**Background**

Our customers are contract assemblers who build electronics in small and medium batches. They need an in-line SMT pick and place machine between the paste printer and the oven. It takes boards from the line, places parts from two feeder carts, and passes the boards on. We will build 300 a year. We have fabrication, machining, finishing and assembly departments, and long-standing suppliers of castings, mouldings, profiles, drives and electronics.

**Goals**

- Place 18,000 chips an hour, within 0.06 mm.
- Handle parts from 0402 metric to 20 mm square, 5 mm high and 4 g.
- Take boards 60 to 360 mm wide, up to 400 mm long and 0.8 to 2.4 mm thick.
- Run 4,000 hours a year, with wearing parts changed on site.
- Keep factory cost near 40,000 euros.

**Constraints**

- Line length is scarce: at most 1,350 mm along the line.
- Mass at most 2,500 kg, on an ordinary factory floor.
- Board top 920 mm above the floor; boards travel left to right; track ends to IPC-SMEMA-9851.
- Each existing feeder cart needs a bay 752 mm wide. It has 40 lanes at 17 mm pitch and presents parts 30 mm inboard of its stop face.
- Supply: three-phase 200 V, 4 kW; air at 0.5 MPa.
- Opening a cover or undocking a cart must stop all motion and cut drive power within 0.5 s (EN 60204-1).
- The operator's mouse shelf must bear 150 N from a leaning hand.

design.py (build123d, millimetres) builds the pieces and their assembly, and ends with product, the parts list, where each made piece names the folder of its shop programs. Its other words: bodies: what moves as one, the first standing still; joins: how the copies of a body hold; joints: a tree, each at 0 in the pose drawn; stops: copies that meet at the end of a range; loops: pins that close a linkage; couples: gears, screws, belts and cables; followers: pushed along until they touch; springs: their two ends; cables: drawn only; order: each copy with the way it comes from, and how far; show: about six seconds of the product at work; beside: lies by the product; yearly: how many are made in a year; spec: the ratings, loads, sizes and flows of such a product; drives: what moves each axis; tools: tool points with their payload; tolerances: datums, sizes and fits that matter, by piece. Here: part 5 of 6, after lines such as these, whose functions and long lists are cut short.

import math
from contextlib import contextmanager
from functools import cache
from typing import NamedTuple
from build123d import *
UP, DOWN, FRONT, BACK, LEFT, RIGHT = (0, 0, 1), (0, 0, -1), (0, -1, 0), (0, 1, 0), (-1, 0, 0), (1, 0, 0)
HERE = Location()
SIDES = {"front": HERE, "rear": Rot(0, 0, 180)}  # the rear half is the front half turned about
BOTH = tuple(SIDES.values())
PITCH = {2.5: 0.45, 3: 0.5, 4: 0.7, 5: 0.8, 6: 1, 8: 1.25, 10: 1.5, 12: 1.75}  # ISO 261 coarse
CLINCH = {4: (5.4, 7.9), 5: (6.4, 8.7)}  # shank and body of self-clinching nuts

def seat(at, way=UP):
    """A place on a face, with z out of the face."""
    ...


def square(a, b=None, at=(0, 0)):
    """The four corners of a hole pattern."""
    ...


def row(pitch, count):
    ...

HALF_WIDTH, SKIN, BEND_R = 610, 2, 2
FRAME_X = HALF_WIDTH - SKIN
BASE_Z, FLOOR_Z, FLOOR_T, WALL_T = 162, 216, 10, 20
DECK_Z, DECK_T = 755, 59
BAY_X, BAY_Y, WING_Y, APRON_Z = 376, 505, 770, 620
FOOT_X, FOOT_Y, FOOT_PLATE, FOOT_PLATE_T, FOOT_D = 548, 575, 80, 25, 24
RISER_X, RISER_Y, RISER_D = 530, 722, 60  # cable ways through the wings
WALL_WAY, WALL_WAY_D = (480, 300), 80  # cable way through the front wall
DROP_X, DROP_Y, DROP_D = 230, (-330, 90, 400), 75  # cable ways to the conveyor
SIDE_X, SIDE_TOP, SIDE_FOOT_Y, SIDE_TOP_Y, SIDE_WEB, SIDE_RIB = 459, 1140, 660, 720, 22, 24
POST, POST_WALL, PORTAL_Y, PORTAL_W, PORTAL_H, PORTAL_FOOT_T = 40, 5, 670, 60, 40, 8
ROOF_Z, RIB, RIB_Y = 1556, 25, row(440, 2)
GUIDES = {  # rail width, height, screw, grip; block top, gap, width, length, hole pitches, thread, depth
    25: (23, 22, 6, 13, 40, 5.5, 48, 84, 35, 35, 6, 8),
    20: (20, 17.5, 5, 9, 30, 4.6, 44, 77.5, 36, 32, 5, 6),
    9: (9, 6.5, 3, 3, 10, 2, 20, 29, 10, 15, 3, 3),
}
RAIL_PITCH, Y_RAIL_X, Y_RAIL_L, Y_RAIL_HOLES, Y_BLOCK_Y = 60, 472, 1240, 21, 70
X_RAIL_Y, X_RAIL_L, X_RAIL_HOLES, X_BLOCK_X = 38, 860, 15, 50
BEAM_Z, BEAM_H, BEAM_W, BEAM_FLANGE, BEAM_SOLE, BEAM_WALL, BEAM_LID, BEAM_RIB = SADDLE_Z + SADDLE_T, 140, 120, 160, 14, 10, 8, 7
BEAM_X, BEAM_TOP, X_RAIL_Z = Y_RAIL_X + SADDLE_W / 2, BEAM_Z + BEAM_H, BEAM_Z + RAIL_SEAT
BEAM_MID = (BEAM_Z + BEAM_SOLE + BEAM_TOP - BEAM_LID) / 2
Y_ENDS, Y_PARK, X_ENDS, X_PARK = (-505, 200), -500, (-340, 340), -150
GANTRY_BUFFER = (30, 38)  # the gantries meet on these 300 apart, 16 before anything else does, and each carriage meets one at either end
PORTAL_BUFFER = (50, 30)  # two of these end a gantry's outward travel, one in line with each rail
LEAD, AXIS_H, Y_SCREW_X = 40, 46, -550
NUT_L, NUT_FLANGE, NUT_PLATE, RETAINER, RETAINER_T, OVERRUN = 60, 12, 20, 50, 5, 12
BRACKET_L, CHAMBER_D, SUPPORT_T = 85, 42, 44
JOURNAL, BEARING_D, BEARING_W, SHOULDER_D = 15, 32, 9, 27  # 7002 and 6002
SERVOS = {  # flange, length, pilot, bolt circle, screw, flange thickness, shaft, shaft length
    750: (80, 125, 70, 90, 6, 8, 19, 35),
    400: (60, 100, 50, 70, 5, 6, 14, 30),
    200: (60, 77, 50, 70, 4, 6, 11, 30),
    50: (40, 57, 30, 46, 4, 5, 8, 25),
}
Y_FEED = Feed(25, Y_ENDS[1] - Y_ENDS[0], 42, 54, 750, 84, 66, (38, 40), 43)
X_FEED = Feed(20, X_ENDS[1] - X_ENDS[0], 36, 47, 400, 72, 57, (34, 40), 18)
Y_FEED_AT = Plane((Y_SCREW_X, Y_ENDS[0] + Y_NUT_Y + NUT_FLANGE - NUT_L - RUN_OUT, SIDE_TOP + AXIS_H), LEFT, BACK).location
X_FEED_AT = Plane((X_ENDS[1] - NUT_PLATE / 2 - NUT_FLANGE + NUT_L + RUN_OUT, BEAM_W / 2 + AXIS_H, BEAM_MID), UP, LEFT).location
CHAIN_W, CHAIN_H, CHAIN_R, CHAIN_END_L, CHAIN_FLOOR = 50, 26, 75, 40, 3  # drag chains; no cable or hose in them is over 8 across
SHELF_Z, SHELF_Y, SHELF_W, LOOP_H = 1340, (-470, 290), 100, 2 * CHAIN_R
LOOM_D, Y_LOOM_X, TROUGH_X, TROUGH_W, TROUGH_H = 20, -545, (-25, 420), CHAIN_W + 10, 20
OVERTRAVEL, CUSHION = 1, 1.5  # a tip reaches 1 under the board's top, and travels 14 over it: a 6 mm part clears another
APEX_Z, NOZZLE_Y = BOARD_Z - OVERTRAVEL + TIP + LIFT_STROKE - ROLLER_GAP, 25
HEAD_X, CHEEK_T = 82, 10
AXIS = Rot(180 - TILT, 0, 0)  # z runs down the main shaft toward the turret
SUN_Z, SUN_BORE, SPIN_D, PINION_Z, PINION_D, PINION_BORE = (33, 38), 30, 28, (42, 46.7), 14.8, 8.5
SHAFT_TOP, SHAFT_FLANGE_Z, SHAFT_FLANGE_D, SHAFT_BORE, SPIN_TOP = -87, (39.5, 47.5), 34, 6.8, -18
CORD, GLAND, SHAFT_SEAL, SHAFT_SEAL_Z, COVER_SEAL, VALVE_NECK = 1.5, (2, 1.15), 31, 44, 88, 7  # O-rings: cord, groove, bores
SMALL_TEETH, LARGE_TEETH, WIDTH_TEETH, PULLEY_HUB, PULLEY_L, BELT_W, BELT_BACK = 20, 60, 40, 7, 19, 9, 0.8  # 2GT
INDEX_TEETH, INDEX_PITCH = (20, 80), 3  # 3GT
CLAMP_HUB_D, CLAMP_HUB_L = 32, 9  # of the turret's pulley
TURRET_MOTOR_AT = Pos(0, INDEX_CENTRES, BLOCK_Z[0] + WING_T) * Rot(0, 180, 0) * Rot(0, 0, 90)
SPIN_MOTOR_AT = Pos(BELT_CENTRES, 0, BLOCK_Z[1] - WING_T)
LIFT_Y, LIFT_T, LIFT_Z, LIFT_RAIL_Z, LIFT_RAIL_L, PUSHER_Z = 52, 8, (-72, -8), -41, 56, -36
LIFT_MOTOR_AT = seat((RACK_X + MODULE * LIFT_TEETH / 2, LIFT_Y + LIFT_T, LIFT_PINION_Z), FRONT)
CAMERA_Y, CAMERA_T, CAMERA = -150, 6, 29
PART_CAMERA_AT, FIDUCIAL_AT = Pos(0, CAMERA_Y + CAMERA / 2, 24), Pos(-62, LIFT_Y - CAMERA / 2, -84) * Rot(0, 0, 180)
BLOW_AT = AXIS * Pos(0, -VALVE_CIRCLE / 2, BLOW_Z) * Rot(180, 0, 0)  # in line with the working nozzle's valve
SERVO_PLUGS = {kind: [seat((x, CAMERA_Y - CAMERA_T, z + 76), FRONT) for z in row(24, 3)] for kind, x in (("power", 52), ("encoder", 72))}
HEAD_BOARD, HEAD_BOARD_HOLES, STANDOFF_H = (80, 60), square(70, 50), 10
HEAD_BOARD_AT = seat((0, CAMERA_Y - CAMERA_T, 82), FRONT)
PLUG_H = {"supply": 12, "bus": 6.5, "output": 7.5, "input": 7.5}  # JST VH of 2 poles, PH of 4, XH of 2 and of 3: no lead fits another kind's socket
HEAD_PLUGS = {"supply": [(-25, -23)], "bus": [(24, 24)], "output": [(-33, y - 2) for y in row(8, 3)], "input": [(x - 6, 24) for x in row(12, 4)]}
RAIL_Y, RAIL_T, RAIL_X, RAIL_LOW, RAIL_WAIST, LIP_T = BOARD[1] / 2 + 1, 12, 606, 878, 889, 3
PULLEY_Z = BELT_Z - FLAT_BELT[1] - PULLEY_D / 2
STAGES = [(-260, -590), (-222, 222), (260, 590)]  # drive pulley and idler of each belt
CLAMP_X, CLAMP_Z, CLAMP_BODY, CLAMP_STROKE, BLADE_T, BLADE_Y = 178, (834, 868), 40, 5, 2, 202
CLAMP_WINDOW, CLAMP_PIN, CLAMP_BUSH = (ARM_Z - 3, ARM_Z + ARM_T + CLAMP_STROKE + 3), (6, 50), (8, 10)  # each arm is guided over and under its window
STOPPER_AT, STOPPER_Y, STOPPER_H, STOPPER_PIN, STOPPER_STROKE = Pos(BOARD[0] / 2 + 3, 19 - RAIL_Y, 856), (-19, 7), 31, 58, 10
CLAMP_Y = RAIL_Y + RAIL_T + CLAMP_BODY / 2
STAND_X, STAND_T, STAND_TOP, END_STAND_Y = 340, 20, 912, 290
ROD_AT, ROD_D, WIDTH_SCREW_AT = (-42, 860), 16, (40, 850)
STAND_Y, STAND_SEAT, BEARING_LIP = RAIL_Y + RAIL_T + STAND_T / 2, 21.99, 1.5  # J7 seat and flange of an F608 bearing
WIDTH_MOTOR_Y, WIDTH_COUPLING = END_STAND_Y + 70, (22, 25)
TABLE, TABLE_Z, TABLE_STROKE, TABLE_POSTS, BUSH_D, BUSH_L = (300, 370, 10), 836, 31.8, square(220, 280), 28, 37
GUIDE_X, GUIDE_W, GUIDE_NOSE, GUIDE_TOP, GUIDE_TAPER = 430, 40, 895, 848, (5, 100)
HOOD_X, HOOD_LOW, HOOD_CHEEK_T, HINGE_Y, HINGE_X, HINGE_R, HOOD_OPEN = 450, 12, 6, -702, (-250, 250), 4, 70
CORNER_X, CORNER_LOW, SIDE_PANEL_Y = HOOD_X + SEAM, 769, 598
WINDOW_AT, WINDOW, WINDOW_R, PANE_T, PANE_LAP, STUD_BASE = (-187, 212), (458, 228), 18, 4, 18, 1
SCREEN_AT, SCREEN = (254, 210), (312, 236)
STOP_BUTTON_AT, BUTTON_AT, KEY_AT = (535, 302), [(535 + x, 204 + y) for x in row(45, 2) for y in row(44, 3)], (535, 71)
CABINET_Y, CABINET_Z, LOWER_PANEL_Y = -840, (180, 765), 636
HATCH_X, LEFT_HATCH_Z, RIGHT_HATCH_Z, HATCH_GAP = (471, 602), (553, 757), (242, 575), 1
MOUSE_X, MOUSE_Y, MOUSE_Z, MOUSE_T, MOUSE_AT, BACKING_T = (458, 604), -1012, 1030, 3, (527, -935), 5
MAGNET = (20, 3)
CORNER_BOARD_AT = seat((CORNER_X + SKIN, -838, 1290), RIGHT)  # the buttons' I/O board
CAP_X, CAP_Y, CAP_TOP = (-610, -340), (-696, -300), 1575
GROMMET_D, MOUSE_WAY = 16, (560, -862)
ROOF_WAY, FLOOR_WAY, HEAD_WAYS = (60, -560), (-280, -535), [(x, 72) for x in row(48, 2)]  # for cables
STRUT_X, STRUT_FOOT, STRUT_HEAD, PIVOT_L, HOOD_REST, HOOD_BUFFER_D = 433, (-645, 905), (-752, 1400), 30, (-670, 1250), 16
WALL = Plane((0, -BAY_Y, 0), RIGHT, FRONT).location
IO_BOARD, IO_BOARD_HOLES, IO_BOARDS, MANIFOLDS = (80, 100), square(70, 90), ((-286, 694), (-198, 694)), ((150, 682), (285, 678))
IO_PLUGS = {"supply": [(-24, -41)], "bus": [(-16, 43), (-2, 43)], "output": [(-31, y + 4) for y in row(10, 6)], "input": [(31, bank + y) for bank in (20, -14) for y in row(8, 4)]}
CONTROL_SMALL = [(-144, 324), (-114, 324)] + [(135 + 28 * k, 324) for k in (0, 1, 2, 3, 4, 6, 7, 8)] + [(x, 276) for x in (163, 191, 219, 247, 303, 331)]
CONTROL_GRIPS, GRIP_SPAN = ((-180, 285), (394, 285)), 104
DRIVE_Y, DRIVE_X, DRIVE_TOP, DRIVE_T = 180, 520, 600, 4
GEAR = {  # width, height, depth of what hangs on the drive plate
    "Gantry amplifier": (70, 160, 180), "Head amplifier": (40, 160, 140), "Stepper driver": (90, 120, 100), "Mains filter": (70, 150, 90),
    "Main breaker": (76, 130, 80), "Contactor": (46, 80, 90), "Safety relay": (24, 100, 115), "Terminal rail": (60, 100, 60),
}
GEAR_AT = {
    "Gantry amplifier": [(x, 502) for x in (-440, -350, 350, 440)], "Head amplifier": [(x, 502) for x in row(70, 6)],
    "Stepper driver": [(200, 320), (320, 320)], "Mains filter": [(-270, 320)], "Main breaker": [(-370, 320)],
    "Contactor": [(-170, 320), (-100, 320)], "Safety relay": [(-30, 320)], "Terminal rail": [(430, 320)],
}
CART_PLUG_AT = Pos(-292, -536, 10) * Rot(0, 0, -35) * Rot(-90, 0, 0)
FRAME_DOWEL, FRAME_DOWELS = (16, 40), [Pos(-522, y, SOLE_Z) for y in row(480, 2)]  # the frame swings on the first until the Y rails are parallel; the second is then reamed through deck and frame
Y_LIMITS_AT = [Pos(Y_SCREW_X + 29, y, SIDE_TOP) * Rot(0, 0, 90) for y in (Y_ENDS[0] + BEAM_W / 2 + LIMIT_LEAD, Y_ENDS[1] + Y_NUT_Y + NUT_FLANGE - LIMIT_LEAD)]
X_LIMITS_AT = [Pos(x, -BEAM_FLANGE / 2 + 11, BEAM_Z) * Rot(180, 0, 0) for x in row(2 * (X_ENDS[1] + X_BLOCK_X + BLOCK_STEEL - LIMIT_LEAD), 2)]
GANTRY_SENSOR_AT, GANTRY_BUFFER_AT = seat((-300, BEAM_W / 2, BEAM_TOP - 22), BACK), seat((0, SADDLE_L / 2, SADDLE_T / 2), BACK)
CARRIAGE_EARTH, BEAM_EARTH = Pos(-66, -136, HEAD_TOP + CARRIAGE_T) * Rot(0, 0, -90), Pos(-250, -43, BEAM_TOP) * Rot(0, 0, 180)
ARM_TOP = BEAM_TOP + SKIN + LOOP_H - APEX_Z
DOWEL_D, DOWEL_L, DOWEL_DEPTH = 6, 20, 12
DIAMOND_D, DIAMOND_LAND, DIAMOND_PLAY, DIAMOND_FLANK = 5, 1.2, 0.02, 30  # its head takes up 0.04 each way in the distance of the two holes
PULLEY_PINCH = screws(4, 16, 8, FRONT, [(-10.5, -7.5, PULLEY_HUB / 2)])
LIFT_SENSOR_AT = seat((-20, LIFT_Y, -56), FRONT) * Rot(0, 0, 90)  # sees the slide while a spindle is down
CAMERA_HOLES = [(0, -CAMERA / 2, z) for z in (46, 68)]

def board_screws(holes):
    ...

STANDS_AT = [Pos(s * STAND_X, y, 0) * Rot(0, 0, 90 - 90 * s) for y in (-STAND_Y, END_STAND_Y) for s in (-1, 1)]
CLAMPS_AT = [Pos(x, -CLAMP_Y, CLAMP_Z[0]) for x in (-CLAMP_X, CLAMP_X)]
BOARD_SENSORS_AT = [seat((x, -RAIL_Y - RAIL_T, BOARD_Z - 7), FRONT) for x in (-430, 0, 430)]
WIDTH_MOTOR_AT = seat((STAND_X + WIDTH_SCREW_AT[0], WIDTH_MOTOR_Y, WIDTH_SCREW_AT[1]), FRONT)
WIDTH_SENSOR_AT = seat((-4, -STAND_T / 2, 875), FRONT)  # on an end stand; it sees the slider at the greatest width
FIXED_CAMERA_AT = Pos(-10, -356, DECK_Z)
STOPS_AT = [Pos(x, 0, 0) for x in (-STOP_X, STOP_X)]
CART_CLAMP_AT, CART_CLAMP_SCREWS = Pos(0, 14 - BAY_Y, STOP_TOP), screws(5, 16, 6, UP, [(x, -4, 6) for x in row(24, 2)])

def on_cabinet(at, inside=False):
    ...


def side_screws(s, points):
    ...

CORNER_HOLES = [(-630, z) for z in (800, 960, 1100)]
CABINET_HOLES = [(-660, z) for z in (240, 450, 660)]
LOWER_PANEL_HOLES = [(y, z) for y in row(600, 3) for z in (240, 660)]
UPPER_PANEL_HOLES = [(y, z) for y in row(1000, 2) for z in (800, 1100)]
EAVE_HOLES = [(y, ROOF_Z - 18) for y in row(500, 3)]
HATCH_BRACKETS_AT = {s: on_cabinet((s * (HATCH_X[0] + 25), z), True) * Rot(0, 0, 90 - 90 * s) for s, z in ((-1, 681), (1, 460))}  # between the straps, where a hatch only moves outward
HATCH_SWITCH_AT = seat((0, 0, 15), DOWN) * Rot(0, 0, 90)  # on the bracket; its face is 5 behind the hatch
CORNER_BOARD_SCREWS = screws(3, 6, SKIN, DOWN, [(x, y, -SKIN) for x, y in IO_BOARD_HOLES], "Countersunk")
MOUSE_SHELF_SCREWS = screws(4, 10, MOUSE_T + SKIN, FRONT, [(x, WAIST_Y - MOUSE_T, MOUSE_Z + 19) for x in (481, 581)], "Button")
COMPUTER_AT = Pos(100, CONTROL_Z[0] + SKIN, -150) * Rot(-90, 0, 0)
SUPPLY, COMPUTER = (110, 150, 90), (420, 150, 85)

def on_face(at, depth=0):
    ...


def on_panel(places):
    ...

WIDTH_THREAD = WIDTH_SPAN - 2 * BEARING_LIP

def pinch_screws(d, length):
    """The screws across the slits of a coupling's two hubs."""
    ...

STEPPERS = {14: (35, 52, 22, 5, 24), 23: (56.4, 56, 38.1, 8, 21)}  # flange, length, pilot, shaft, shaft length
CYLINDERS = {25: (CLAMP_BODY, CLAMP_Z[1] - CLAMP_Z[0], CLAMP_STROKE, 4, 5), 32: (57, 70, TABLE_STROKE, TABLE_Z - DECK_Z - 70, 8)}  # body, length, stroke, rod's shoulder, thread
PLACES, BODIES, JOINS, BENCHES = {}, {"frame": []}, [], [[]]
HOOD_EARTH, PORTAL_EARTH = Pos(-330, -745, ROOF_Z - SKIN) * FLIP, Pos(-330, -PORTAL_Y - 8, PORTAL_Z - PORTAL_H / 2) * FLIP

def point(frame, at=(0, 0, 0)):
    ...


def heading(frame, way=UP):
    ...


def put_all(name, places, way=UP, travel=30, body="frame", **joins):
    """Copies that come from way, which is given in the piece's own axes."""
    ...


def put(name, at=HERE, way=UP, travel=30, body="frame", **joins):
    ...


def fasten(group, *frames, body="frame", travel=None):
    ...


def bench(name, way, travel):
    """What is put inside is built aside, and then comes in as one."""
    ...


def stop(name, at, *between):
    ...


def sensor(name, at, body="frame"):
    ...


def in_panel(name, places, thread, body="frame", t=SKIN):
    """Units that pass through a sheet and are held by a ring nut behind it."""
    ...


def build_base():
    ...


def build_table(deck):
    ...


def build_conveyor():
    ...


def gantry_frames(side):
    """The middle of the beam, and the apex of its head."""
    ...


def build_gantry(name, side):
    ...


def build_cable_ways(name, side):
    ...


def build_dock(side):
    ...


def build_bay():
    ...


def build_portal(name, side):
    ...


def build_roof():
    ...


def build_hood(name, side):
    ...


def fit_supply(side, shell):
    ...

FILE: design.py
def build_corner(name, side, s):
    hand, cheek_at = "Right" if s > 0 else "Left", lambda x: side * Pos((s - 1) * (x + SKIN / 2), 0, 0)
    with bench(f"{name} {hand.lower()} corner", heading(side, (s, 0, 0)), 170):
        skin = put(f"{hand} corner", side)
        put("Outer cheek", cheek_at(FRAME_X), (s, 0, 0), weld=skin)
        put("Inner cheek", cheek_at(CORNER_X), (-s, 0, 0), weld=skin)
        if (name, s) == ("front", 1):
            put("Shelf backing", way=BACK, weld=skin)
        at = side * on_face((s * STOP_BUTTON_AT[0], STOP_BUTTON_AT[1]))
        put("Stop legend disc", at)
        in_panel("Emergency stop", [at], 22)
        if s > 0:
            in_panel("Push button", [side * on_face(at) for at in BUTTON_AT], 16)
            in_panel("Key selector", [side * on_face(KEY_AT)], 22)
            at = side * CORNER_BOARD_AT
            with bench(f"{name} button board", None, [heading(side, (8, 0, 0)), heading(side, (0, 320, 0))]):
                put("I/O board", at * Pos(0, 0, STANDOFF_H))
                put_all("Board post", [at * Pos(*hole) for hole in IO_BOARD_HOLES], DOWN, 12)
                fasten(board_screws(IO_BOARD_HOLES), at)
            fasten(CORNER_BOARD_SCREWS, at)
    fasten(side_screws(s, CORNER_HOLES), side)
    x, (low, top), supply = s * sum(HATCH_X) / 2, RIGHT_HATCH_Z if s > 0 else LEFT_HATCH_Z, (name, s) == ("rear", 1)
    with bench(f"{name} {hand.lower()} cabinet", heading(side, FRONT), 220):
        shell = put("Supply cabinet" if supply else f"{hand} cabinet", side)
        if supply:
            fit_supply(side, shell)
        else:  # a thumb on the hatch's lower end rocks it about the lower strap, and its top comes out
            places = [side * on_cabinet((x, z), True) for z in (low + 0.4 * (top - low), top - 30)]
            magnets = [put("Magnet", at, UP, 10, glue=strap) for at, strap in zip(places, put_all("Hatch strap", places, weld=shell))]
            put("Hatch bracket", side * HATCH_BRACKETS_AT[s], weld=shell)
            sensor("Safety switch", side * HATCH_BRACKETS_AT[s] * HATCH_SWITCH_AT)
    fasten(side_screws(s, CABINET_HOLES), side)
    if not supply:
        put(f"{hand} hatch", side * Pos(x, CABINET_Y, 0), FRONT, magnet=magnets)


def build_machine():
    build_table(build_base())
    build_bay()
    build_conveyor()
    for side in BOTH:
        build_dock(side)
    for stage in (build_gantry, build_cable_ways, build_portal):
        for name, side in SIDES.items():
            stage(name, side)
    for name, outward, inward in (("front", ("Saddle-1", "Portal buffer-1"), ("Gantry buffer-1", "Gantry buffer-6")), ("rear", ("Saddle-3", "Portal buffer-3"), ("Gantry buffer-5", "Gantry buffer-2"))):
        for end, between in zip(Y_ENDS, (outward, inward)):
            stop(f"{name} Y", end - Y_PARK, *between)
    build_roof()
    for name, side in SIDES.items():
        build_hood(name, side)
        for s in (-1, 1):
            build_corner(name, side, s)
    for name, holes in (("Lower panel", LOWER_PANEL_HOLES), ("Upper panel", UPPER_PANEL_HOLES + EAVE_HOLES)):
        put_all(name, BOTH, RIGHT)
        fasten(side_screws(1, holes), *BOTH)
    put("Cart plug", CART_PLUG_AT, DOWN, 200)
    shelf = put("Mouse shelf", way=FRONT)
    fasten(MOUSE_SHELF_SCREWS, travel=90)
    put("Shelf grommet", Pos(*MOUSE_WAY, MOUSE_Z), UP, 8, snap=shelf)
    put("Roof grommet", Pos(*ROOF_WAY, ROOF_Z - SKIN), UP, 8, snap="Roof-1")
    put("Mouse", Pos(*MOUSE_AT, MOUSE_Z + MOUSE_T), UP, 60, rests=shelf)


build_machine()


# ---------------------------------------------------------------- What each piece is
STEEL, SHEET, ALLOY, SECTION = "mild steel S235", "steel DC01", "aluminium 6061-T6", "aluminium 6063-T6"
BLACK, GREY, GREEN, ZINC = "#1b1d22 paint", "#dcdedd paint", "#8db487 paint", "zinc steel"
MADE = {
    (STEEL, BLACK): ["Deck", "Side wall", "Front wall", "Rear wall", "Floor plate", "Sill", "Apron", "Foot plate", "Portal foot", "Portal post", "Portal beam",
                     "Conveyor stand", "Width bracket", "Tensioner bracket", "Cross member", "Left floor guide", "Right floor guide", "Switch post", "Pump stand",
                     "Arm foot", "Arm post", "X cable arm"],
    (STEEL, "blackened steel"): ["Retainer", "Cart guide", "Cart stop", "Member post", "Support table", "Clamp arm"],
    (STEEL, "#b79a52 zinc steel"): ["Wear plate"],
    (STEEL, GREY): ["Hood cheek", "Mouse shelf", "Shelf backing", "Hatch bracket"],
    ("cast iron", BLACK): ["Side frame"],
    (SECTION, "anodised aluminium"): ["Beam"],
    (SECTION, GREEN): ["Handle bar"],
    (ALLOY, "anodised aluminium"): ["Saddle", "Y nut plate", "X nut plate", "Y motor bracket", "X motor bracket", "Screw support", "Carriage", "Lift plate", "Turret",
                                    "Drive pulley", "Port ring"],
    (ALLOY, "black anodised aluminium"): ["Head cheek", "Head block", "Camera plate", "Mirror block", "Conveyor rail", "Conveyor slider"],
    ("steel C45", "blackened steel"): ["Main shaft", "Spin sleeve", "Short spacer", "Bearing spacer", "Long spacer", "Outer spacer", "Lift rack", "Lift pinion",
                                       "Roller arm", "Clamp blade"],
    ("hardened shaft steel", "ground steel"): ["Table post"],
    ("alloy steel 42CrMo4", "grey steel"): ["Sun gear", "Scissor gear", "Spin pinion", "Spindle cap"],
    ("stainless steel 303", "stainless steel"): ["Spindle sleeve"],
    ("spring steel", "spring steel"): ["Spindle spring", "Scissor spring"],
    ("stainless steel 304", "stainless steel"): ["Plenum cover", "Blow arm", "Top lip", "Sensor plate", "Reject bin", "Roof bar"],
    ("acetal (POM)", "black plastic"): ["End belt guide", "Middle belt guide", "Idler"],
    (SHEET, GREY): ["Hood", "Left corner", "Right corner", "Outer cheek", "Inner cheek", "Left cabinet", "Right cabinet", "Left hatch", "Right hatch", "Hatch strap",
                    "Supply cabinet", "Lower panel", "Upper panel", "Roof", "Roof rib", "Roof cap"],
    (SHEET, ZINC): ["Cable shelf", "Y cable arm", "Chain trough", "I/O strip", "Power chassis", "Power cover", "Control chassis", "Unit chassis", "Rack upright", "Drive plate",
                    "Rear panel", "Fan panel"],
    ("PC", "clear"): ["Window"],
    ("FR4", "green"): ["I/O board", "Head board"],
}


def slug(name):
    return name.lower().replace("/", "").replace(" ", "_")


def thread(male, d, length, places=(HERE,), pitch=None):
    """Threads that run from each place, along its z, for the given length."""
    return [{"male": male, "d": d, "pitch": pitch or PITCH[d], "from": point(at), "to": point(at, (0, 0, length))} for at in places]


def unit(name, finish, grams, threads=(), material="steel"):
    return {"bought": name, "material": material, "finish": finish, "grams": grams, **({"threads": list(threads)} if threads else {})}


def guide(axis, size, length, grams):
    *_, top, _, _, _, along, across, d, depth = GUIDES[size]
    name, holes = f"profile rail and carriage {size}, {length} long", [Pos(x, y, top) for x, y in square(along, across)]
    return {f"{axis} rail": unit(name, "ground steel", grams[0]), f"{axis} block": unit(name, "ground steel", grams[1], thread(False, d, -depth, holes))}


def coupling(size, bores, grams):
    pinch = pinch_screws(*size)
    taps = thread(False, pinch.d, pinch.grip - pinch.length - 0.5, [at * Pos(0, 0, -pinch.grip) for at in pinch.seats])
    return unit(f"clamping disc coupling {bores}", "aluminium", grams, taps, "aluminium")


def feed_parts(axis, feed, grams):
    name, shaft = f"ball screw and nut {feed.d} x {LEAD}, thread {feed.thread} long", SERVOS[feed.watts][6]
    lock = thread(True, JOURNAL, -11.5, [Pos(0, 0, -2 * BEARING_W)], 1)
    return {
        f"{axis} ball screw": unit(name, "bright steel", grams[0], thread(True, feed.d, feed.thread, pitch=LEAD) + lock),
        f"{axis} ball nut": unit(name, "grey steel", grams[1], thread(False, feed.d, -NUT_L, [Pos(0, 0, NUT_FLANGE)], LEAD)),
        f"{axis} coupling": coupling(feed.coupling, f"12 x {shaft}", grams[2]),
    }


def two_parts(label, parts, name, finishes, grams, threads=((), ())):
    return {f"{label} {part}": unit(name, *words) for part, *words in zip(parts, finishes, grams, threads)}


def servo(watts, torque, grams):
    return two_parts(f"Servo {watts} W", ("case", "rotor"), f"AC servo motor 200 V {watts} W, {torque} N m, 3000 rpm, with 17 bit multi-turn absolute encoder", ("black paint", "bright steel"), grams)


def cylinder(label, bore, name, finish, grams):
    _, length, _, shoulder, d = CYLINDERS[bore]
    rod = thread(False, d, -12, [Pos(0, 0, length + shoulder)])
    return two_parts(label, ("body", "rod"), name, (finish, "chrome"), grams, ((), rod))


def toothed_pulley(teeth, bore, hub, grams, pitch=2, pinch=None):
    name = f"timing pulley {pitch}GT, {teeth} teeth, for a 9 mm belt, bore {bore}"
    taps = thread(False, 3, (hub - bore) / 2, [seat((bore / 2, 0, PULLEY_HUB / 2), RIGHT)])
    if pinch:
        name += ", with clamping hub"
        taps += thread(False, pinch.d, pinch.grip - pinch.length - 2, [at * Pos(0, 0, -pinch.grip) for at in pinch.seats])
    return unit(name, "aluminium", grams, taps, "aluminium")


def nozzle_parts(label, tip):
    name = f"sprung pick-up nozzle with {tip}, filter and spring clip; its keyed tip gives {CUSHION} mm against 1.5 to 2 N"
    return {label: unit(name, "blackened steel", 2.2), f"{label} tip": unit(name, "black plastic", 0.3)}


def panel_unit(name, finish, grams, d, length, material="PC"):
    return unit(name, finish, grams, thread(True, d, -length, pitch=1), material)


STANDARDS = {"Cap": "ISO4762", "Button": "ISO7380", "Countersunk": "ISO10642", "Set": "ISO4026"}
RING_NUTS = {6: (9, 2.4, 0.8), 12: (15, 2.5, 1.7), 16: (19, 3, 2.8), 22: (26, 4, 7)}  # across flats, height, grams
BOUGHT = {
    **{name: {"bought": f"{STANDARDS[name.split()[0]]} {name.split()[2]}"} for name in PLACES if " screw M" in name},
    **{f"Nut M{d}": {"bought": f"ISO4032 M{d}"} for d in (3, 4, 6, FOOT_D)},
    **{f"Clinch nut M{d}": {"bought": f"CLINCH M{d}"} for d in CLINCH},
    "Nylon nut M4": {"bought": "ISO10511 M4"},
    "Shaft seal": {"bought": f"ORING {SHAFT_SEAL}x{CORD}"},
    "Cover seal": {"bought": f"ORING {COVER_SEAL}x{CORD}"},
    **{f"Ring nut M{d}": unit(f"panel nut M{d} x 1", "nickel", grams, thread(False, d, height, pitch=1), "brass") for d, (_, height, grams) in RING_NUTS.items()},
    **{f"Standoff M3x{height}": {"bought": f"STANDOFF M3x{height}"} for height in (12, 16)},
    **{f"Dowel {size}": {"bought": f"ISO2338 {size}"} for size in ("3x16", "6x20")},
    **{f"Bearing {size} {part} ring": {"bought": f"BEARING {size}"} for size in ("6002", "6802") for part in ("inner", "outer")},
    **two_parts("Bearing 7002", ("inner ring", "outer ring"), "angular contact ball bearing 7002, 15 x 32 x 9", ("ground steel",) * 2, (10, 22)),
    **two_parts("Bearing F608", ("inner ring", "outer ring"), "flanged ball bearing F608, 8 x 22 x 7", ("ground steel",) * 2, (4, 9)),
    **two_parts("Bearing 6700", ("inner ring", "outer ring"), "thin ball bearing 6700, 10 x 15 x 4", ("ground steel",) * 2, (0.6, 1.2)),
    **two_parts("Bearing F6700", ("inner ring", "outer ring"), "flanged thin ball bearing F6700, 10 x 15 x 4", ("ground steel",) * 2, (0.6, 1.4)),
    **{part: unit("preloaded ball spline 4, hollow shaft 66 long, sealed nut 8 x 15", "ground steel", grams) for part, grams in (("Spindle", 5.5), ("Spline nut", 2.5))},
    **nozzle_parts("Fine nozzle", "ceramic tip 0.35, bore 0.15, for metric 0402 and 0603 chips"),
    **nozzle_parts("Nozzle", "ceramic tip 0.7, bore 0.38, for metric 1005 to 3216 chips"),
    **nozzle_parts("Large nozzle", "rubber cup 8 for packages to 25 square and 5 g"),
    "Lift roller": {"bought": "BEARING 683"},
    "Cam follower": unit("cam follower CF6, roller 16 x 11, M6", "ground steel", 19, thread(True, 6, -12, [Pos(0, 0, -4)])),
    "Magnet": {"bought": f"MAGNET {MAGNET[0]}x{MAGNET[1]}"},
    "Chain end": unit(f"end bracket of a drag chain {CHAIN_W} x {CHAIN_H}, R {CHAIN_R}, with strain relief", "black plastic", 14, material="PA6-GF30"),
    "Frame dowel": {"bought": f"ISO2338 {FRAME_DOWEL[0]}x{FRAME_DOWEL[1]}"},
    "Diamond pin": unit(f"hardened diamond locating pin with a small head: shank {DOWEL_D} m6 x {DOWEL_DEPTH}, head {DIAMOND_D} f7 x {DOWEL_L // 2}", "ground steel", 3.7),
    "Gantry buffer": unit(f"urethane buffer {GANTRY_BUFFER[0]} x {GANTRY_BUFFER[1]}, M8", "#b8862b rubber", 42, thread(True, 8, -12), "rubber"),
    "Portal buffer": unit(f"urethane buffer {PORTAL_BUFFER[0]} x {PORTAL_BUFFER[1]} between two steel discs, M8 inside", "#b8862b rubber", 135, thread(False, 8, 12), "rubber"),
    "Earth lug": unit("crimp ring terminal M4, 4 mm2, with a toothed locking eye", "nickel", 1, material="copper"),
    "Lock nut": unit("self-locking bearing nut M15 x 1", "blackened steel", 20, thread(False, JOURNAL, 10, pitch=1)),
    "Levelling foot": unit("levelling foot M24, 120 across, 30 kN", ZINC, 2300, thread(True, FOOT_D, FLOOR_Z - 54, [Pos(0, 0, 50)], 3)),
    "Weld stud": unit("weld stud M4 x 10 on a base of 16", "bright steel", 2.5, thread(True, 4, 10, [Pos(0, 0, STUD_BASE)])),
    "Board post": unit("hexagon standoff M3 x 10, female", "nickel", 2, thread(False, 3, STANDOFF_H), "brass"),
    "Cap post": unit("hexagon standoff M4 x 17, male and female", "nickel", 5, thread(True, 4, -6) + thread(False, 4, -8, [Pos(0, 0, CAP_TOP - SKIN - ROOF_Z)]), "brass"),
    "Idler pin": unit("shoulder screw 6 x 6, M5", "blackened steel", 5, thread(True, 5, -9)),
    "Strut pin": unit(f"shoulder screw 8 x {PIVOT_L}, M6 x {HOOD_CHEEK_T}", "blackened steel", 16, thread(True, 6, -HOOD_CHEEK_T)),
    **guide("Y", 25, Y_RAIL_L, (3980, 510)), **guide("X", 20, X_RAIL_L, (1900, 300)), **guide("Lift", 9, LIFT_RAIL_L, (21, 16)),
    **feed_parts("Y", Y_FEED, (3240, 560, 110)), **feed_parts("X", X_FEED, (1965, 420, 85)),
    **servo(750, 2.39, (1750, 550)), **servo(400, 1.27, (950, 250)), **servo(200, 0.64, (640, 180)), **servo(50, 0.16, (260, 60)),
    "Small pulley": toothed_pulley(SMALL_TEETH, 8, 16, 6),
    "Spin pulley": toothed_pulley(LARGE_TEETH, SPIN_D, 38, 28),
    "Width pulley": toothed_pulley(WIDTH_TEETH, 8, 16, 20),
    "Turret pulley": toothed_pulley(INDEX_TEETH[1], 12, CLAMP_HUB_D, 80, INDEX_PITCH, PULLEY_PINCH),
    "Index pulley": toothed_pulley(INDEX_TEETH[0], SERVOS[200][6], 19, 9, INDEX_PITCH),
    "Index belt": unit("timing belt 3GT, 9 wide, 300 long, working pull 180 N", "black rubber", 7, material="rubber"),
    "Head belt": unit("timing belt 2GT, 9 wide, 200 long", "black rubber", 3, material="rubber"),
    "Width belt": unit("timing belt 2GT, 9 wide, 1600 long", "black rubber", 20, material="rubber"),
    "End belt": unit("elastic antistatic flat belt 3 x 0.8, 700 long, stretched 6% to 742", "#1f5a3a rubber", 2, material="rubber"),
    "Middle belt": unit("elastic antistatic flat belt 3 x 0.8, 915 long, stretched 6% to 970", "#1f5a3a rubber", 3, material="rubber"),
    **two_parts("Belt stepper", ("case", "rotor"), "NEMA stepper motor 14, 35 x 52, 24 V 1.5 A, 0.3 N m", ("black paint", "bright steel"), (250, 70),
                (thread(False, 3, -4.5, [Pos(*at) for at in square(26)]), ())),
    **two_parts("Width stepper", ("case", "rotor"), "NEMA stepper motor 23, 56 x 56, 24 V 2.8 A, 1.2 N m", ("black paint", "bright steel"), (540, 160)),
    **two_parts("Width", ("screw", "nut"), f"ball screw and nut 12 x 5, thread {WIDTH_THREAD} long", ("bright steel", "grey steel"), (440, 105),
                (thread(True, 12, WIDTH_THREAD, [Pos(0, 0, BEARING_LIP)], 5), thread(False, 12, -STAND_T - 8, [Pos(0, 0, 8)], 5))),
    "Width coupling": coupling(WIDTH_COUPLING, "8 x 8", 18),
    "Guide rod": unit("hardened shaft 16 g6, 538 long", "chrome", 850),
    "Ball bush": unit("linear ball bush 16 x 28 x 37", "ground steel", 70),
    "Stop collar": unit("shaft collar 16 x 28 x 10", "blackened steel", 30, thread(False, 5, 6, [seat((ROD_D / 2, 0, 5), RIGHT)])),
    **cylinder("Clamp cylinder", 25, f"compact air cylinder 25 x {CLAMP_STROKE}, spring return, with a reed switch", "aluminium", (115, 45)),

    **cylinder("Table actuator", 32, f"captive stepper linear actuator 57 x 70, stroke {TABLE_STROKE}, 24 V 2.8 A, 400 N, with home switch", "black paint", (800, 110)),
    **two_parts("Stopper", ("body", "rod"), f"stopper air cylinder 10 x {STOPPER_STROKE}, spring return, with a reed switch", ("aluminium", "chrome"), (45, 13)),
    "Clamp pin": unit(f"hardened dowel pin {CLAMP_PIN[0]} x {CLAMP_PIN[1]}", "ground steel", 11),
    "Clamp bush": unit(f"wrapped plain bush with PTFE lining {CLAMP_PIN[0]} x {CLAMP_BUSH[0]} x {CLAMP_BUSH[1]}", "bronze", 1.6, material="bronze"),
    "Support pin": unit("pot magnet 20 with a board support pin, 42 high", "nickel", 32, material="neodymium magnet"),
    # Valves, solenoids, buttons, switches, fans and the pump move inside; each is drawn as one piece
    "Nozzle valve": unit("3/2 stem valve, spring return, open at rest, exhaust through its stem, with captive seals, M5", "nickel", 3, thread(True, 5, -6, [Pos(0, 0, -4)]), "brass"),
    "Blow cylinder": unit("pin cylinder 6 x 4, spring return, with a hollow throttled rod and a rubber seat, M6", "nickel", 8, thread(True, 6, 6), "brass"),
    "Servo power plug": panel_unit("circular connector M12, S-coded, 3 poles and leading earth, socket with its plug, 250 V 8 A", "black plastic", 22, 12, 10, "zinc"),
    "Servo encoder plug": panel_unit("circular connector M12, A-coded, 8 poles, screened, socket with its plug", "nickel", 22, 12, 10, "zinc"),
    "Rotary fitting": unit("rotary push-in fitting M8 for 6 mm tube", "nickel", 16, thread(True, 8, -8), "brass"),
    "Head camera": unit("camera 29 x 29 with lens and ring light, 24 V 3 W", "black paint", 110, thread(False, 3, -5, [seat(at, FRONT) for at in CAMERA_HOLES]), "aluminium"),
    "Fixed camera": unit("upward camera with dome light, 24 V 10 W", "black paint", 450, material="aluminium"),
    "Mirror": unit("front surface mirror 26 x 30 x 2", "chrome", 4, material="glass"),
    "Vacuum unit": unit("vacuum unit with supply valve, blow-off valve, filter and pressure sensor, 24 V 2 W", "#d8d2bf plastic", 35, material="PC"),
    "Cart clamp": unit("hook clamp, spring closed and air opened, 400 N, with a reed switch", "grey steel", 160),
    "Home sensor": unit("inductive sensor 28 x 14 x 10, range 5, 24 V", "black plastic", 12, material="PC"),
    "Photo sensor": unit("reflective photo sensor 28 x 14 x 10, range 2 to 50, 24 V", "black plastic", 12, material="PC"),
    "Gantry sensor": unit("reflective photo sensor 28 x 14 x 10, range set to 400, 24 V", "black plastic", 12, material="PC"),
    "Safety switch": unit("inductive safety switch 28 x 14 x 10, range 8, two channels, 24 V", "black plastic", 14, material="PC"),
    "Air inlet": panel_unit("bulkhead push-in fitting M16 for 8 mm tube", "nickel", 24, 16, 12, "brass"),
    "Air unit": unit("filter regulator 0.5 MPa with gauge and dump valve 24 V 2 W", "#d8d2bf plastic", 520, material="PC"),
    "Isolator": unit("lockable main switch, three poles, 25 A, with terminal shrouds IP20", "#c0281e plastic", 180, material="PC"),
    "Terminal rail": unit("terminal rail with earth bar, 32 A", "#8a8d90 plastic", 220, material="PC"),
    "Vacuum pump": unit("dry vacuum pump 200 V 200 W with thermal cut-out", "#a08a55 paint", 8500, material="aluminium"),
    "Valve manifold": unit("manifold of three solenoid valves, 24 V 1 W each", "#d8d2bf plastic", 420, material="PC"),
    "Black valve": unit("solenoid valve 24 V 2 W", "#2a2b2e plastic", 70, material="PC"),
    "Brass valve": unit("pressure switch 24 V, brass body", "brass", 210, material="brass"),
    "Gantry amplifier": unit("servo amplifier 200 V 750 W, 18 A peak, with dynamic brake and limit inputs", "#34363a plastic", 1500, material="PC"),
    "Head amplifier": unit("servo amplifier 200 V 200 W, 6.5 A peak, with dynamic brake", "#34363a plastic", 800, material="PC"),
    "Stepper driver": unit("four-axis stepper driver 24 V, 3 A a phase", "#34363a plastic", 700, material="PC"),
    "Mains filter": unit("three-phase mains filter 250 V 20 A", ZINC, 1200),
    "Main breaker": unit("three-pole circuit breaker 240 V 16 A", "#e4e4e0 plastic", 650, material="PC"),
    "Contactor": unit("three-pole contactor 20 A, 24 V coil", "#55585c plastic", 480, material="PC"),
    "Safety relay": unit("safety relay 24 V, two channels, with instant contacts and contacts delayed 0.3 s", "#e0b818 plastic", 200, material="PC"),
    "Power supply": unit("enclosed power supply 200 V to 24 V, 600 W", "aluminium", 1700, material="aluminium"),
    "Motion computer": unit("motion and vision computer 24 V 120 W", "aluminium", 4800, material="aluminium"),
    "Fan": unit("fan 120 x 25, 24 V 4 W", "black plastic", 160, material="PC"),
    "Fuse holder": panel_unit("panel fuse holder with fuse 5 x 20, 10 A", "black plastic", 9, 12, 10),
    "Branch fuse holder": panel_unit("panel fuse holder with fuse 5 x 20, 4 A", "black plastic", 9, 12, 10),
    "Mains connector": panel_unit("circular mains connector 22, 3 poles and leading earth, own keying, shrouded terminals, socket with its plug, 250 V 25 A", "#26272a plastic", 60, 22, 10),
    "Small connector": panel_unit("circular connector 12, socket with its plug, 5 A", "nickel", 22, 12, 10, "zinc"),
    "Large connector": panel_unit("circular connector 22, keyed for 24 V, socket with its plug, 25 A", "#26272a plastic", 60, 22, 10),
    "Inlet connector": unit("flanged power connector with its plug, 250 V 16 A", "black plastic", 55, material="PC"),
    "D-sub socket": unit("D-sub 25 socket", "#3a3b3e plastic", 12, material="PC"),
    "Grip": unit("bow handle 8 x 104, M4", "chrome", 60, thread(False, 4, 8, [Pos(0, y) for y in row(GRIP_SPAN, 2)])),
    "Touch screen": unit("open-frame touch screen 15 inch, 24 V 20 W", "#aab3bf plastic", 2600, material="PC"),
    "Emergency stop": panel_unit("emergency stop button 22 mm, twist release, 2 NC", "#e0655f plastic", 55, 22, 14),
    "Stop legend disc": unit("emergency stop legend disc 60", "#f0b21c plastic", 3, material="PC"),
    "Push button": panel_unit("lit push button 16 mm, 24 V", "#d9dadb plastic", 14, 16, 12),
    "Key selector": panel_unit("key selector switch 22 mm", "black plastic", 60, 22, 14),
    "Tower stub": panel_unit("signal tower pole foot M16", "#e6e6e4 plastic", 35, 16, 12),
    "Cart plug": unit("feeder cart plug, 24 V", "#c9c6bd plastic", 70, material="PC"),
    "Roof plug": unit("inline connector, 20 poles, 24 V", "black plastic", 14, material="PC"),
    "Mouse": unit("wired mouse, 5 V", "black plastic", 85, material="ABS"),
    **{f"{name} grommet": unit(f"rubber grommet 8 x 16 for {t} mm sheet", "black rubber", 1, material="rubber") for name, t in (("Roof", SKIN), ("Cover", SKIN), ("Shelf", MOUSE_T))},
    "Hood buffer": unit("rubber buffer 16 x 12, M5", "black rubber", 6, thread(True, 5, -6), "rubber"),
    **two_parts("Hinge", ("fixed leaf", "moving leaf"), "butt hinge 60 x 56 x 3", ("stainless steel",) * 2, (50, 42)),
    # The hood asks 110 to 130 N of each gas spring all the way up, which is what they give as they shorten.
    **two_parts("Gas spring", ("rod", "tube"), "friction gas spring with eyes 8/18, length 685, 110 N, holding force 50 N", ("chrome", "black paint"), (200, 220)),
}
PIECES = {**{name: {"folder": slug(name), "material": material, "finish": finish} for (material, finish), names in MADE.items() for name in names}, **BOUGHT}


# ---------------------------------------------------------------- Cables and hoses
CABLES, DARK, PALE, BLUE, EARTH = [], "black rubber", "#6d7075 plastic", "#2c5fb0 plastic", "#8fb52a plastic"
LOOM_END, (_, COMPUTER_Y, COMPUTER_TOP) = (-44, -180, 128), point(WALL * COMPUTER_AT, (0, 0, COMPUTER[2]))
AMPLIFIERS = [(name, k) for name in ("Gantry amplifier", "Head amplifier") for k in range(len(GEAR_AT[name]))]


def run(corners, frame=HERE, body="frame", reach=60):
    """Points and headings along straight legs, whose corners are rounded from reach before them to reach after them."""
    points, stations = [Vector(point(frame, corner)) for corner in corners], []
    for k, (a, b) in enumerate(zip(points, points[1:])):
        way, length = (b - a).normalized(), (b - a).length
        first, last = k == 0, k == len(points) - 2
        cut = min(reach, length if first or last else length / 2)
        for s in sorted({0 if first else round(cut, 3), length if last else round(length - cut, 3)}):
            stations.append([body, [round(v, 2) for v in a + way * s], [round(v, 4) for v in way]])
    return stations


def cable(d, finish, *runs):
    CABLES.append({"d": d, "finish": finish, "through": sum(runs, [])})


def link(d, start, end, finish=DARK):
    """A short lead in one sweep between the first legs from its two ends."""
    cable(d, finish, run(start)[:1], run(end[::-1])[1:])


def terminals(name, k, up=0, out=50):
    """The first leg of a cable from a unit on the drive plate."""
    x, z = GEAR_AT[name][k]
    return [(-x, DRIVE_Y + GEAR[name][2] + y, z + up) for y in (0, out)]


def plug(at, d, out):
    """The first leg of a cable from a connector on a chassis."""
    return [(at[0], -BAY_Y - SKIN - 2.4 * d - y, at[1]) for y in (0, out)]


def header(frame, plugs, kind, k, out):
    """The first leg of a cable from a plug on a circuit board."""
    top = STANDOFF_H + 1.6 + PLUG_H[kind]
    return [point(frame, (*plugs[kind][k], top + z)) for z in (0, out)]


def lug(at, out, base=STUD_BASE):
    """The first leg of an earth wire from its stud."""
    return [point(at, (17 + x, 0, base + 2.3)) for x in (0, out)]


def to_strip(board, kind, k, level):
    """Along under the strip at a level, and up to a plug on one of its boards."""
    leg = header(WALL * on_panel(IO_BOARDS)[board], IO_PLUGS, kind, k, 16 + 4 * k)
    return [(*leg[1][:2], level), *leg[::-1]]


def to_riser(name, x, z, up):
    """From behind the drive plate to the foot of the riser on that side's left."""
    if name == "front":
        return [(-545, up, z), (-545, -620, z), (-x, -RISER_Y, z)]
    return [(465 + (z - 440) * 0.6, up, 262), (465 + (z - 440) * 0.6, 600, 262), (x, RISER_Y, 262)]


def through_wall(k):
    """The k-th way through the front wall, and on along the right side wall to behind the drive plate."""
    x, z = WALL_WAY[0] + row(10, 5)[k % 5], WALL_WAY[1] + row(10, 5)[k // 5]
    return [(x, -575, z), (x, -450, z), (x + 76, -380, z), (x + 76, 400 + 2 * k, z)]


def to_gear(way, name, k, up):
    """Ends a way that has come behind the drive plate at a unit's terminals."""
    (x, y, z), (_, level, height) = terminals(name, k, up)[0], way[-1]
    return way + [(x, level, height)] * (abs(z - height) > 60) + [(x, level, z), (x, y, z)]


def wire_head(head, body):
    def inside(d, corners, finish=DARK):
        cable(d, finish, run(corners, head, body, 24))

    def socket(at, watts, across, out):
        return [point(at, (across, SERVOS[watts][0] / 2 + y, 11 - SERVOS[watts][1])) for y in (11, 11 + out)]

    def from_left(z, kind, k):
        """Round the left edge of the camera plate to a plug of the board."""
        leg = header(HEAD_BOARD_AT, HEAD_PLUGS, kind, k, 20)
        return [(-88, leg[1][1], z), (-60, leg[1][1], leg[1][2]), *leg[::-1]]

    # Each servo has a power lead (U, V, W and earth) and an encoder lead, with a plug for each. No mains comes on the board.
    for (kind, plugs), d, across, finish in zip(SERVO_PLUGS.items(), (6, 5), (-4, 4), (DARK, PALE)):
        x = plugs[0].position.X
        ways = [socket(AXIS * TURRET_MOTOR_AT, 200, across, 14), socket(AXIS * SPIN_MOTOR_AT, 50, -across, 30) + [(x, -30, 84)], socket(LIFT_MOTOR_AT, 50, across, 30) + [(x, 106, 104), (x, -60, 104)]]
        for way, at in zip(ways, plugs):
            inside(d, way + [point(at, (0, 0, z)) for z in (-50, -18)], finish)
            inside(d, [*[point(at, (0, 0, z)) for z in (29, 52)], (30, LOOM_END[1] - 18, LOOM_END[2]), LOOM_END], finish)
    inside(4, lug(CARRIAGE_EARTH, 14, 0) + [(LOOM_END[0], LOOM_END[1], LOOM_END[2] + 14), LOOM_END], EARTH)
    x, y, z = LIFT_SENSOR_AT.position
    outside = [(-38, y + 22, z + 10), (-HEAD_X - 20, y + 22, z + 10), (-HEAD_X - 20, 20, 106), (-HEAD_X - 20, -160, 106)]
    inside(3, [(x - 7, y - 5, z), (-38, y - 5, z + 10), *outside, *from_left(106, "input", 0)], PALE)
    for z, kind, k in ((18, "output", 0), (24, "output", 1), (30, "input", 1)):
        inside(3, [(-72, -164, z), (-88, -164, z), *from_left(z + 30, kind, k)])
    x, y, z = point(FIDUCIAL_AT, (0, 0, 78))
    for (u, v), start in zip(HEAD_WAYS, ([(x, y, z), (x, y, 16), (x, -30, 22), (x, -100, 60), (-24, -112, 72)], [(CAMERA / 2, -135, 76), (24, -135, 72)])):
        inside(3, start + [(u, -161, v), (u, -161, LOOM_END[2] - 10), (*LOOM_END[:2], LOOM_END[2] - 10), LOOM_END])
    for kind, d in (("supply", 4), ("bus", 3)):
        leg = header(HEAD_BOARD_AT, HEAD_PLUGS, kind, 0, 28)
        inside(d, [LOOM_END, (LOOM_END[0], leg[1][1], LOOM_END[2] - 14), *leg[::-1]])
    fitting = [point(AXIS, (0, 0, SHAFT_TOP - z)) for z in (24, 54)]
    inside(6, fitting + [(-50, 90, 104), (-72, -100, 104), (-72, -118, -18), (-52, -204, -18), (-52, -204, 24), (-52, -177, 24)], BLUE)
    for d, x in ((6, -62), (4, -52)):  # vacuum and air
        inside(d, [LOOM_END, (x, -176, 98), (x, -164, 62), (x, -164, 35)], BLUE)
    x, y, z = point(BLOW_AT, (-10, 0, -12))
    inside(4, [(x, y, z), (-26, y, z), (-26, -110, -84), (-40, -166, -70), (-40, -164, 13)], BLUE)


def wire_gantry(name, side):
    (gantry, head), beam, carriage, rear = gantry_frames(side), f"{name} Y", f"{name} X", name == "rear"
    lying, top, low, arm = (z + CHAIN_FLOOR + LOOM_D / 2 for z in (SHELF_Z, SHELF_Z + LOOP_H, BEAM_TOP + SKIN, APEX_Z + ARM_TOP))

    def lifted(corners):
        return [point(side, corner) for corner in corners]

    socket = point(Y_FEED_AT, (0, 51, 11 - BRACKET_L - SERVOS[750][1]))
    rise = lifted([(-548, -RISER_Y, 820), (-580, -770, 1000), (-580, -770, 1300), (*socket[:2], 1300), socket])
    cable(10, DARK, run(terminals("Gantry amplifier", 0 if rear else 3, 10) + to_riser(name, 548, 512, 410) + rise))
    rise = lifted([(-520, -RISER_Y, 820), (Y_LOOM_X, -750, 1000), (Y_LOOM_X, -750, lying), (Y_LOOM_X, sum(Y_ENDS) / 2 + 90, lying)])
    rolling = run([(Y_LOOM_X, 44, top), (Y_LOOM_X, -30, top), (-440, -30, top), (-380, -30, BEAM_TOP + 10), (-300, -25, BEAM_TOP + 10)], gantry, beam, 54)
    cable(LOOM_D, DARK, run(terminals("Gantry amplifier", 1 if rear else 2, -32, 90) + to_riser(name, 520, 470, 450) + rise, reach=80), rolling)
    drop = [(34, -NOZZLE_Y, arm - APEX_Z), (LOOM_END[0], -NOZZLE_Y, arm - APEX_Z), (*LOOM_END[:2], arm - APEX_Z), LOOM_END]
    cable(LOOM_D, DARK, run([(-300, -25, BEAM_TOP + 10), (-200, 0, low), (160, 0, low)], gantry, beam), run(drop, head, carriage, 50))
    socket = point(X_FEED_AT, (0, 41, 11 - BRACKET_L - SERVOS[400][1]))
    trunk = [(-300, -25, BEAM_TOP + 10), (-240, 44, BEAM_TOP + 4), (420, 44, BEAM_TOP + 4), (480, 184, BEAM_TOP + 4), (socket[0], 184, BEAM_MID), socket]
    cable(8, DARK, run(trunk, gantry, beam, 36))
    for at in X_LIMITS_AT:
        (x, y, _), s = at.position, math.copysign(1, at.position.X)
        up = [(x, y - 7, BEAM_Z - 5), (x, y - 18, BEAM_Z - 5), (x - 20 * s, y - 16, BEAM_Z + 30), (x - 20 * s, -64, BEAM_TOP + 4), (x - 50 * s, -44, BEAM_TOP + 4)]
        cable(3, PALE, run(up + [(-290, -54, BEAM_TOP + 12)] * (s > 0) + trunk[:1], gantry, beam, 20))
    x, y, z = GANTRY_SENSOR_AT.position
    cable(3, PALE, run([(x, y + 5, z + 7), (x, y + 5, BEAM_TOP + 12), trunk[0]], gantry, beam, 14))
    cable(4, EARTH, run(lug(BEAM_EARTH, 14, 0) + trunk[:1], gantry, beam, 14))
    x, y, z = terminals("Gantry amplifier", 1 if rear else 2, -32, 12)[1]
    for k in range(3):
        start = terminals("Head amplifier", k if rear else 5 - k, -32, 56 + 7 * k)
        cable(8, DARK, run(start + [(0.8 * x, start[1][1], z), (x, y, z)], reach=30))
    cable(4, EARTH, run(terminals("Terminal rail", 0, 40, 160 + 10 * rear) + [(0.9 * x, 400, 420), (x, y, z)], reach=30))
    way = [(at[0] + 0.03 * x, *at[1:]) for at in ((50, -302, COMPUTER_TOP), (50, -302, 340), (50, -180, 340), (-60, 60, 300), (-60, 430, 300))]
    cable(7, PALE, run(way + [(0.9 * x, 430, 440), (x, y, z)], reach=30))
    wire_head(head, carriage)


def riser(s, k, foot):
    """Down the k-th way in the left or right riser."""
    x, y = s * (RISER_X + row(8, 5)[k % 5]), -RISER_Y - 18 - 8 * (k // 5)
    return [(x, y - 46, 1000), (x, y, 800), (x, y, foot)]


def down_to_strip(s, k, board, kind, n):
    level = 608 - 4 * (k % 5)
    return riser(s, k, level) + [(s * 420, -548, level), *to_strip(board, kind, n, level)]


def wire_side(name, side):
    """Stop buttons and the switches of hood, hatches and cart go to the safety relay; the other switches, the sensors and the valves to this side's I/O boards."""
    def behind(at, depth):
        return [point(on_face(at, depth + extra)) for extra in (0, 30)]

    def corner_plug(kind, k):
        return header(CORNER_BOARD_AT, IO_PLUGS, kind, k, 14 + 2 * k)

    def to_relay(s, k, corners):
        first = (corners[-1][2] < 1000) + (corners[-1][2] < 800)
        if name == "rear":
            x = -s * (478 + 8 * k)
            way = [point(side, corner) for corner in corners + riser(s, k, 282)[first:]] + [(x, 600, 282), (x, 420 + 8 * k, 282)]
        elif s > 0:
            way = corners + riser(s, k, through_wall(20 + k)[0][2])[first:] + through_wall(20 + k)
        else:
            way = corners + riser(s, k, 400 - 8 * k)[first:] + [(-545, y, 400 - 8 * k) for y in (-620, 440)]
        cable(5, PALE, run(to_gear(way, "Safety relay", 0, 30 - 12 * k - 6 * s), reach=20 if first else 40))

    to_relay(-1, 0, behind((-STOP_BUTTON_AT[0], STOP_BUTTON_AT[1]), 46))
    to_relay(1, 0, behind(STOP_BUTTON_AT, 46))
    to_relay(1, 2, [(CORNER_X - 5, 3 - PORTAL_Y, 1386), (CORNER_X - 5, 3 - PORTAL_Y, 1350), (CORNER_X - 5, -636, 1330), (510, -630, 1330), (510, -780, 1300)])
    for k, at in enumerate([*BUTTON_AT, KEY_AT]):
        for kind in ("input",) if at == KEY_AT else ("input", "output"):  # contact and lamp
            start, end = behind(at, 40 if at == KEY_AT else 30), corner_plug(kind, k)
            cable(3, PALE, run([*start, (end[1][0], *start[1][1:]), *end[::-1]], side, reach=12))
    for kind, k, way in (("bus", 1, 1), ("supply", 0, 6)):
        cable(4, PALE, run(corner_plug(kind, k) + [(500, -790, 1200)] + down_to_strip(1, way, 1, kind, k), side, reach=20))
    switch = [(GUIDE_X + 9, -811, 926), (GUIDE_X + 9, -811, 890), (GUIDE_X - 25, -811, 880), (GUIDE_X - 25, -740, 880), (490, -740, 880)]
    to_relay(1, 3, switch)
    for s in (-1, 1) if name == "front" else (-1,):  # the supply cabinet has no hatch
        x, y, z = point(HATCH_BRACKETS_AT[s], (0, 0, 10))
        to_relay(s, 2 - s, [(x, y, z - 14), (x, y, z - 50)])
    for k, (at, s) in enumerate(zip(Y_LIMITS_AT, (1, -1))):
        (x, y, _), lane = at.position, -500 - 3 * k
        along = [(x, y + 14 * s, SIDE_TOP + 5), (x, y + 40 * s, SIDE_TOP + 3), (lane, y + 40 * s, SIDE_TOP + 2), (lane, -740, SIDE_TOP + 2)]
        cable(3, PALE, run(along + down_to_strip(-1, 1 + k, 0, "input", 4 + k), side, reach=14))
    valves = [(MANIFOLDS[1], -11), (MANIFOLDS[0], -11)] + [(MANIFOLDS[0], 5)] * (name == "front")  # rail clamps, cart clamps, stopper
    for k, ((x, z), up) in enumerate(valves):
        level = 616 - 5 * k
        cable(4, DARK, run([(x - 38, -536, z + up), (x - 66 - 5 * k, -540, z + up), (x - 72 - 5 * k, -550, level), *to_strip(1, "output", k, level)], side, reach=24))
    for k, at in enumerate(STOPS_AT):
        x, y, z = point(at * CART_CLAMP_AT, (0, 13, 20))
        behind_member = [(x, y, z), (x, -436, z), (math.copysign(366, x), -436, 770)]
        cable(4, DARK, run(behind_member + [(160, -436, 770), (160, -523, 770), (MANIFOLDS[0][0] - 2, -523, MANIFOLDS[0][1] + 62)], side, reach=16))
        cable(3, PALE, run([(x, y, z + 8), *behind_member[1:], (-180 + 5 * k, -440, 766), (-180 + 5 * k, -548, 766), *to_strip(1, "input", 4 + k, 750)[1:]], side, reach=16))
    first, second = (WALL * at for at in on_panel(IO_BOARDS))
    for kind, k in (("supply", 0), ("bus", 1)):
        cable(4, PALE, run(header(first, IO_PLUGS, kind, k, 24) + header(second, IO_PLUGS, kind, 0, 24)[::-1], side, reach=20))


def wire_hood(name, side):
    screen = [point(on_face((SCREEN_AT[0] + 120, SCREEN_AT[1] + 100), depth)) for depth in (39, 80)]
    fixed = [point(side, corner) for corner in [(380, -690, 1490), (380, -610, 1490), (575, -610, 1500), (575, -790, 1480), *riser(1, 4, 290)]]
    if name == "front":
        last = [(440, -590, 290), *plug(CONTROL_SMALL[9], 12, 40)[::-1]]
    else:
        last = [(-500, 600, 290), (-500, 440, 290), (-560, 380, 280), (-560, -180, 280), (-260, -180, 335), (20, -310, 335), (20, -310, COMPUTER_TOP)]
    cable(6, DARK, run(screen + [(374, -780, 1490)], side, f"{name} hood", 30), run(fixed + last, reach=36))
    start, end = lug(HOOD_EARTH, 24), lug(PORTAL_EARTH, 24)
    cable(4, EARTH, run(start + [(*start[1][:2], 1520)], side, f"{name} hood", 14), run([(end[1][0], -716, 1500), *end[::-1]], side, reach=14))


def wire_conveyor():
    def to_driver(x, y, k):
        end = terminals("Stepper driver", k // 4, 30 - 20 * (k % 4), 110 + 6 * k)[::-1]
        return [(x, y, 640 + 6 * (k % 4)), (end[0][0] + 50, 450, 640 + 6 * (k % 4)), (end[0][0] + 50, 450, end[0][2]), end[1]]

    for k, (x, _) in enumerate(STAGES):
        hole, motor_y = math.copysign(DROP_X, x) + 8 * (k - 1), RAIL_Y + RAIL_T + STEPPERS[14][1]
        cable(5, DARK, run([(x, -motor_y, PULLEY_Z), (x, DROP_Y[0], PULLEY_Z), (hole, DROP_Y[0], 800), *to_driver(hole, DROP_Y[0], k)], reach=30))
        hanging = run([(-x, motor_y - 8, PULLEY_Z - 17.5), (-x, motor_y - 8, 870)], body="width")
        cable(5, DARK, hanging, run([(-hole, DROP_Y[1], DECK_Z), *to_driver(-hole, DROP_Y[1], 4 + k)], reach=30))
    for side, x, y, end in zip(BOTH, (DROP_X - 16, 16 - DROP_X), DROP_Y[::2], (112, 128)):
        port = [point(side * FIXED_CAMERA_AT, (out, 0, 30)) for out in (28, 120)]
        cable(6, PALE, run(port + [(x, y, DECK_Z + 30), (x, y, 670), (end, -302, 670), (end, -302, COMPUTER_TOP)], reach=30))
    x, y, z = WIDTH_MOTOR_AT.position
    cable(6, DARK, run([(x - 28, y + 44, z), (DROP_X, DROP_Y[2], z), *to_driver(DROP_X, DROP_Y[2], 3)], reach=30))
    for k, at in enumerate(BOARD_SENSORS_AT):
        (x, y, z), lane = at.position, -256 + 5 * k
        cable(5, DARK, run([(x, y - 5, z - 7), (x, y - 5, 868), (x, -272 - 5 * k, 768), (lane, -284, 768), (lane, -548, 768), *to_strip(0, "input", k, 750)[1:]], reach=24))
    (stopper, low), (clamps, z) = MANIFOLDS
    for side, body in zip(BOTH, ("frame", "width")):
        for x, at in zip((clamps - 36, clamps - 2), CLAMPS_AT):
            y = -416 if at.position.X < 0 else -430
            feed = [(x, -523, z + 62), (x, -523, 770), (x, y, 762), (at.position.X, y, 762), (at.position.X, -380 if body == "frame" else -110, 762)]
            port = [(at.position.X, -CLAMP_Y, CLAMP_Z[0] - 30), (at.position.X, -CLAMP_Y, CLAMP_Z[0])]
            cable(4, DARK, run(feed, side, reach=16), run(port, side, body))
            k, shift = int(at.position.X > 0), Pos(8, 0, 0)
            reed = [*to_strip(1, "input", k, 750)[:0:-1], (-200 + 5 * k, -548, 766), (-200 + 5 * k, y, 762), *[point(shift, corner) for corner in feed[3:]]]
            cable(3, PALE, run(reed, side, reach=16), run(port, side * shift, body))
    x, y, z = STOPPER_AT.position
    cable(4, DARK, run([(x, y, z), (x, y, 764), (x, -400, 764), (74, -400, 764), (74, -523, 772), (stopper - 36, -523, 772), (stopper - 36, -523, low + 62)], reach=20))
    cable(3, PALE, run([(x - 6, y, z), (x - 6, y, 770), (x - 6, -394, 770), (-170, -394, 770), (-170, -548, 770), *to_strip(1, "input", 2, 750)[1:]], reach=20))
    cable(6, DARK, run([(28.5, 0, 775), (DROP_X - 20, 0, 775), (DROP_X - 20, DROP_Y[1], 775), *to_driver(DROP_X - 20, DROP_Y[1], 7)], reach=30))
    x, y, z = point(BOTH[1] * STANDS_AT[3] * WIDTH_SENSOR_AT, (0, 7, 5))
    cable(3, PALE, run([(x, y, z), (x, y, z + 12), (-240, y, z + 12), (-240, y, 770), (-170, -394, 770), (-170, -548, 770), *to_strip(1, "input", 2, 750)[1:]], BOTH[1], reach=12))
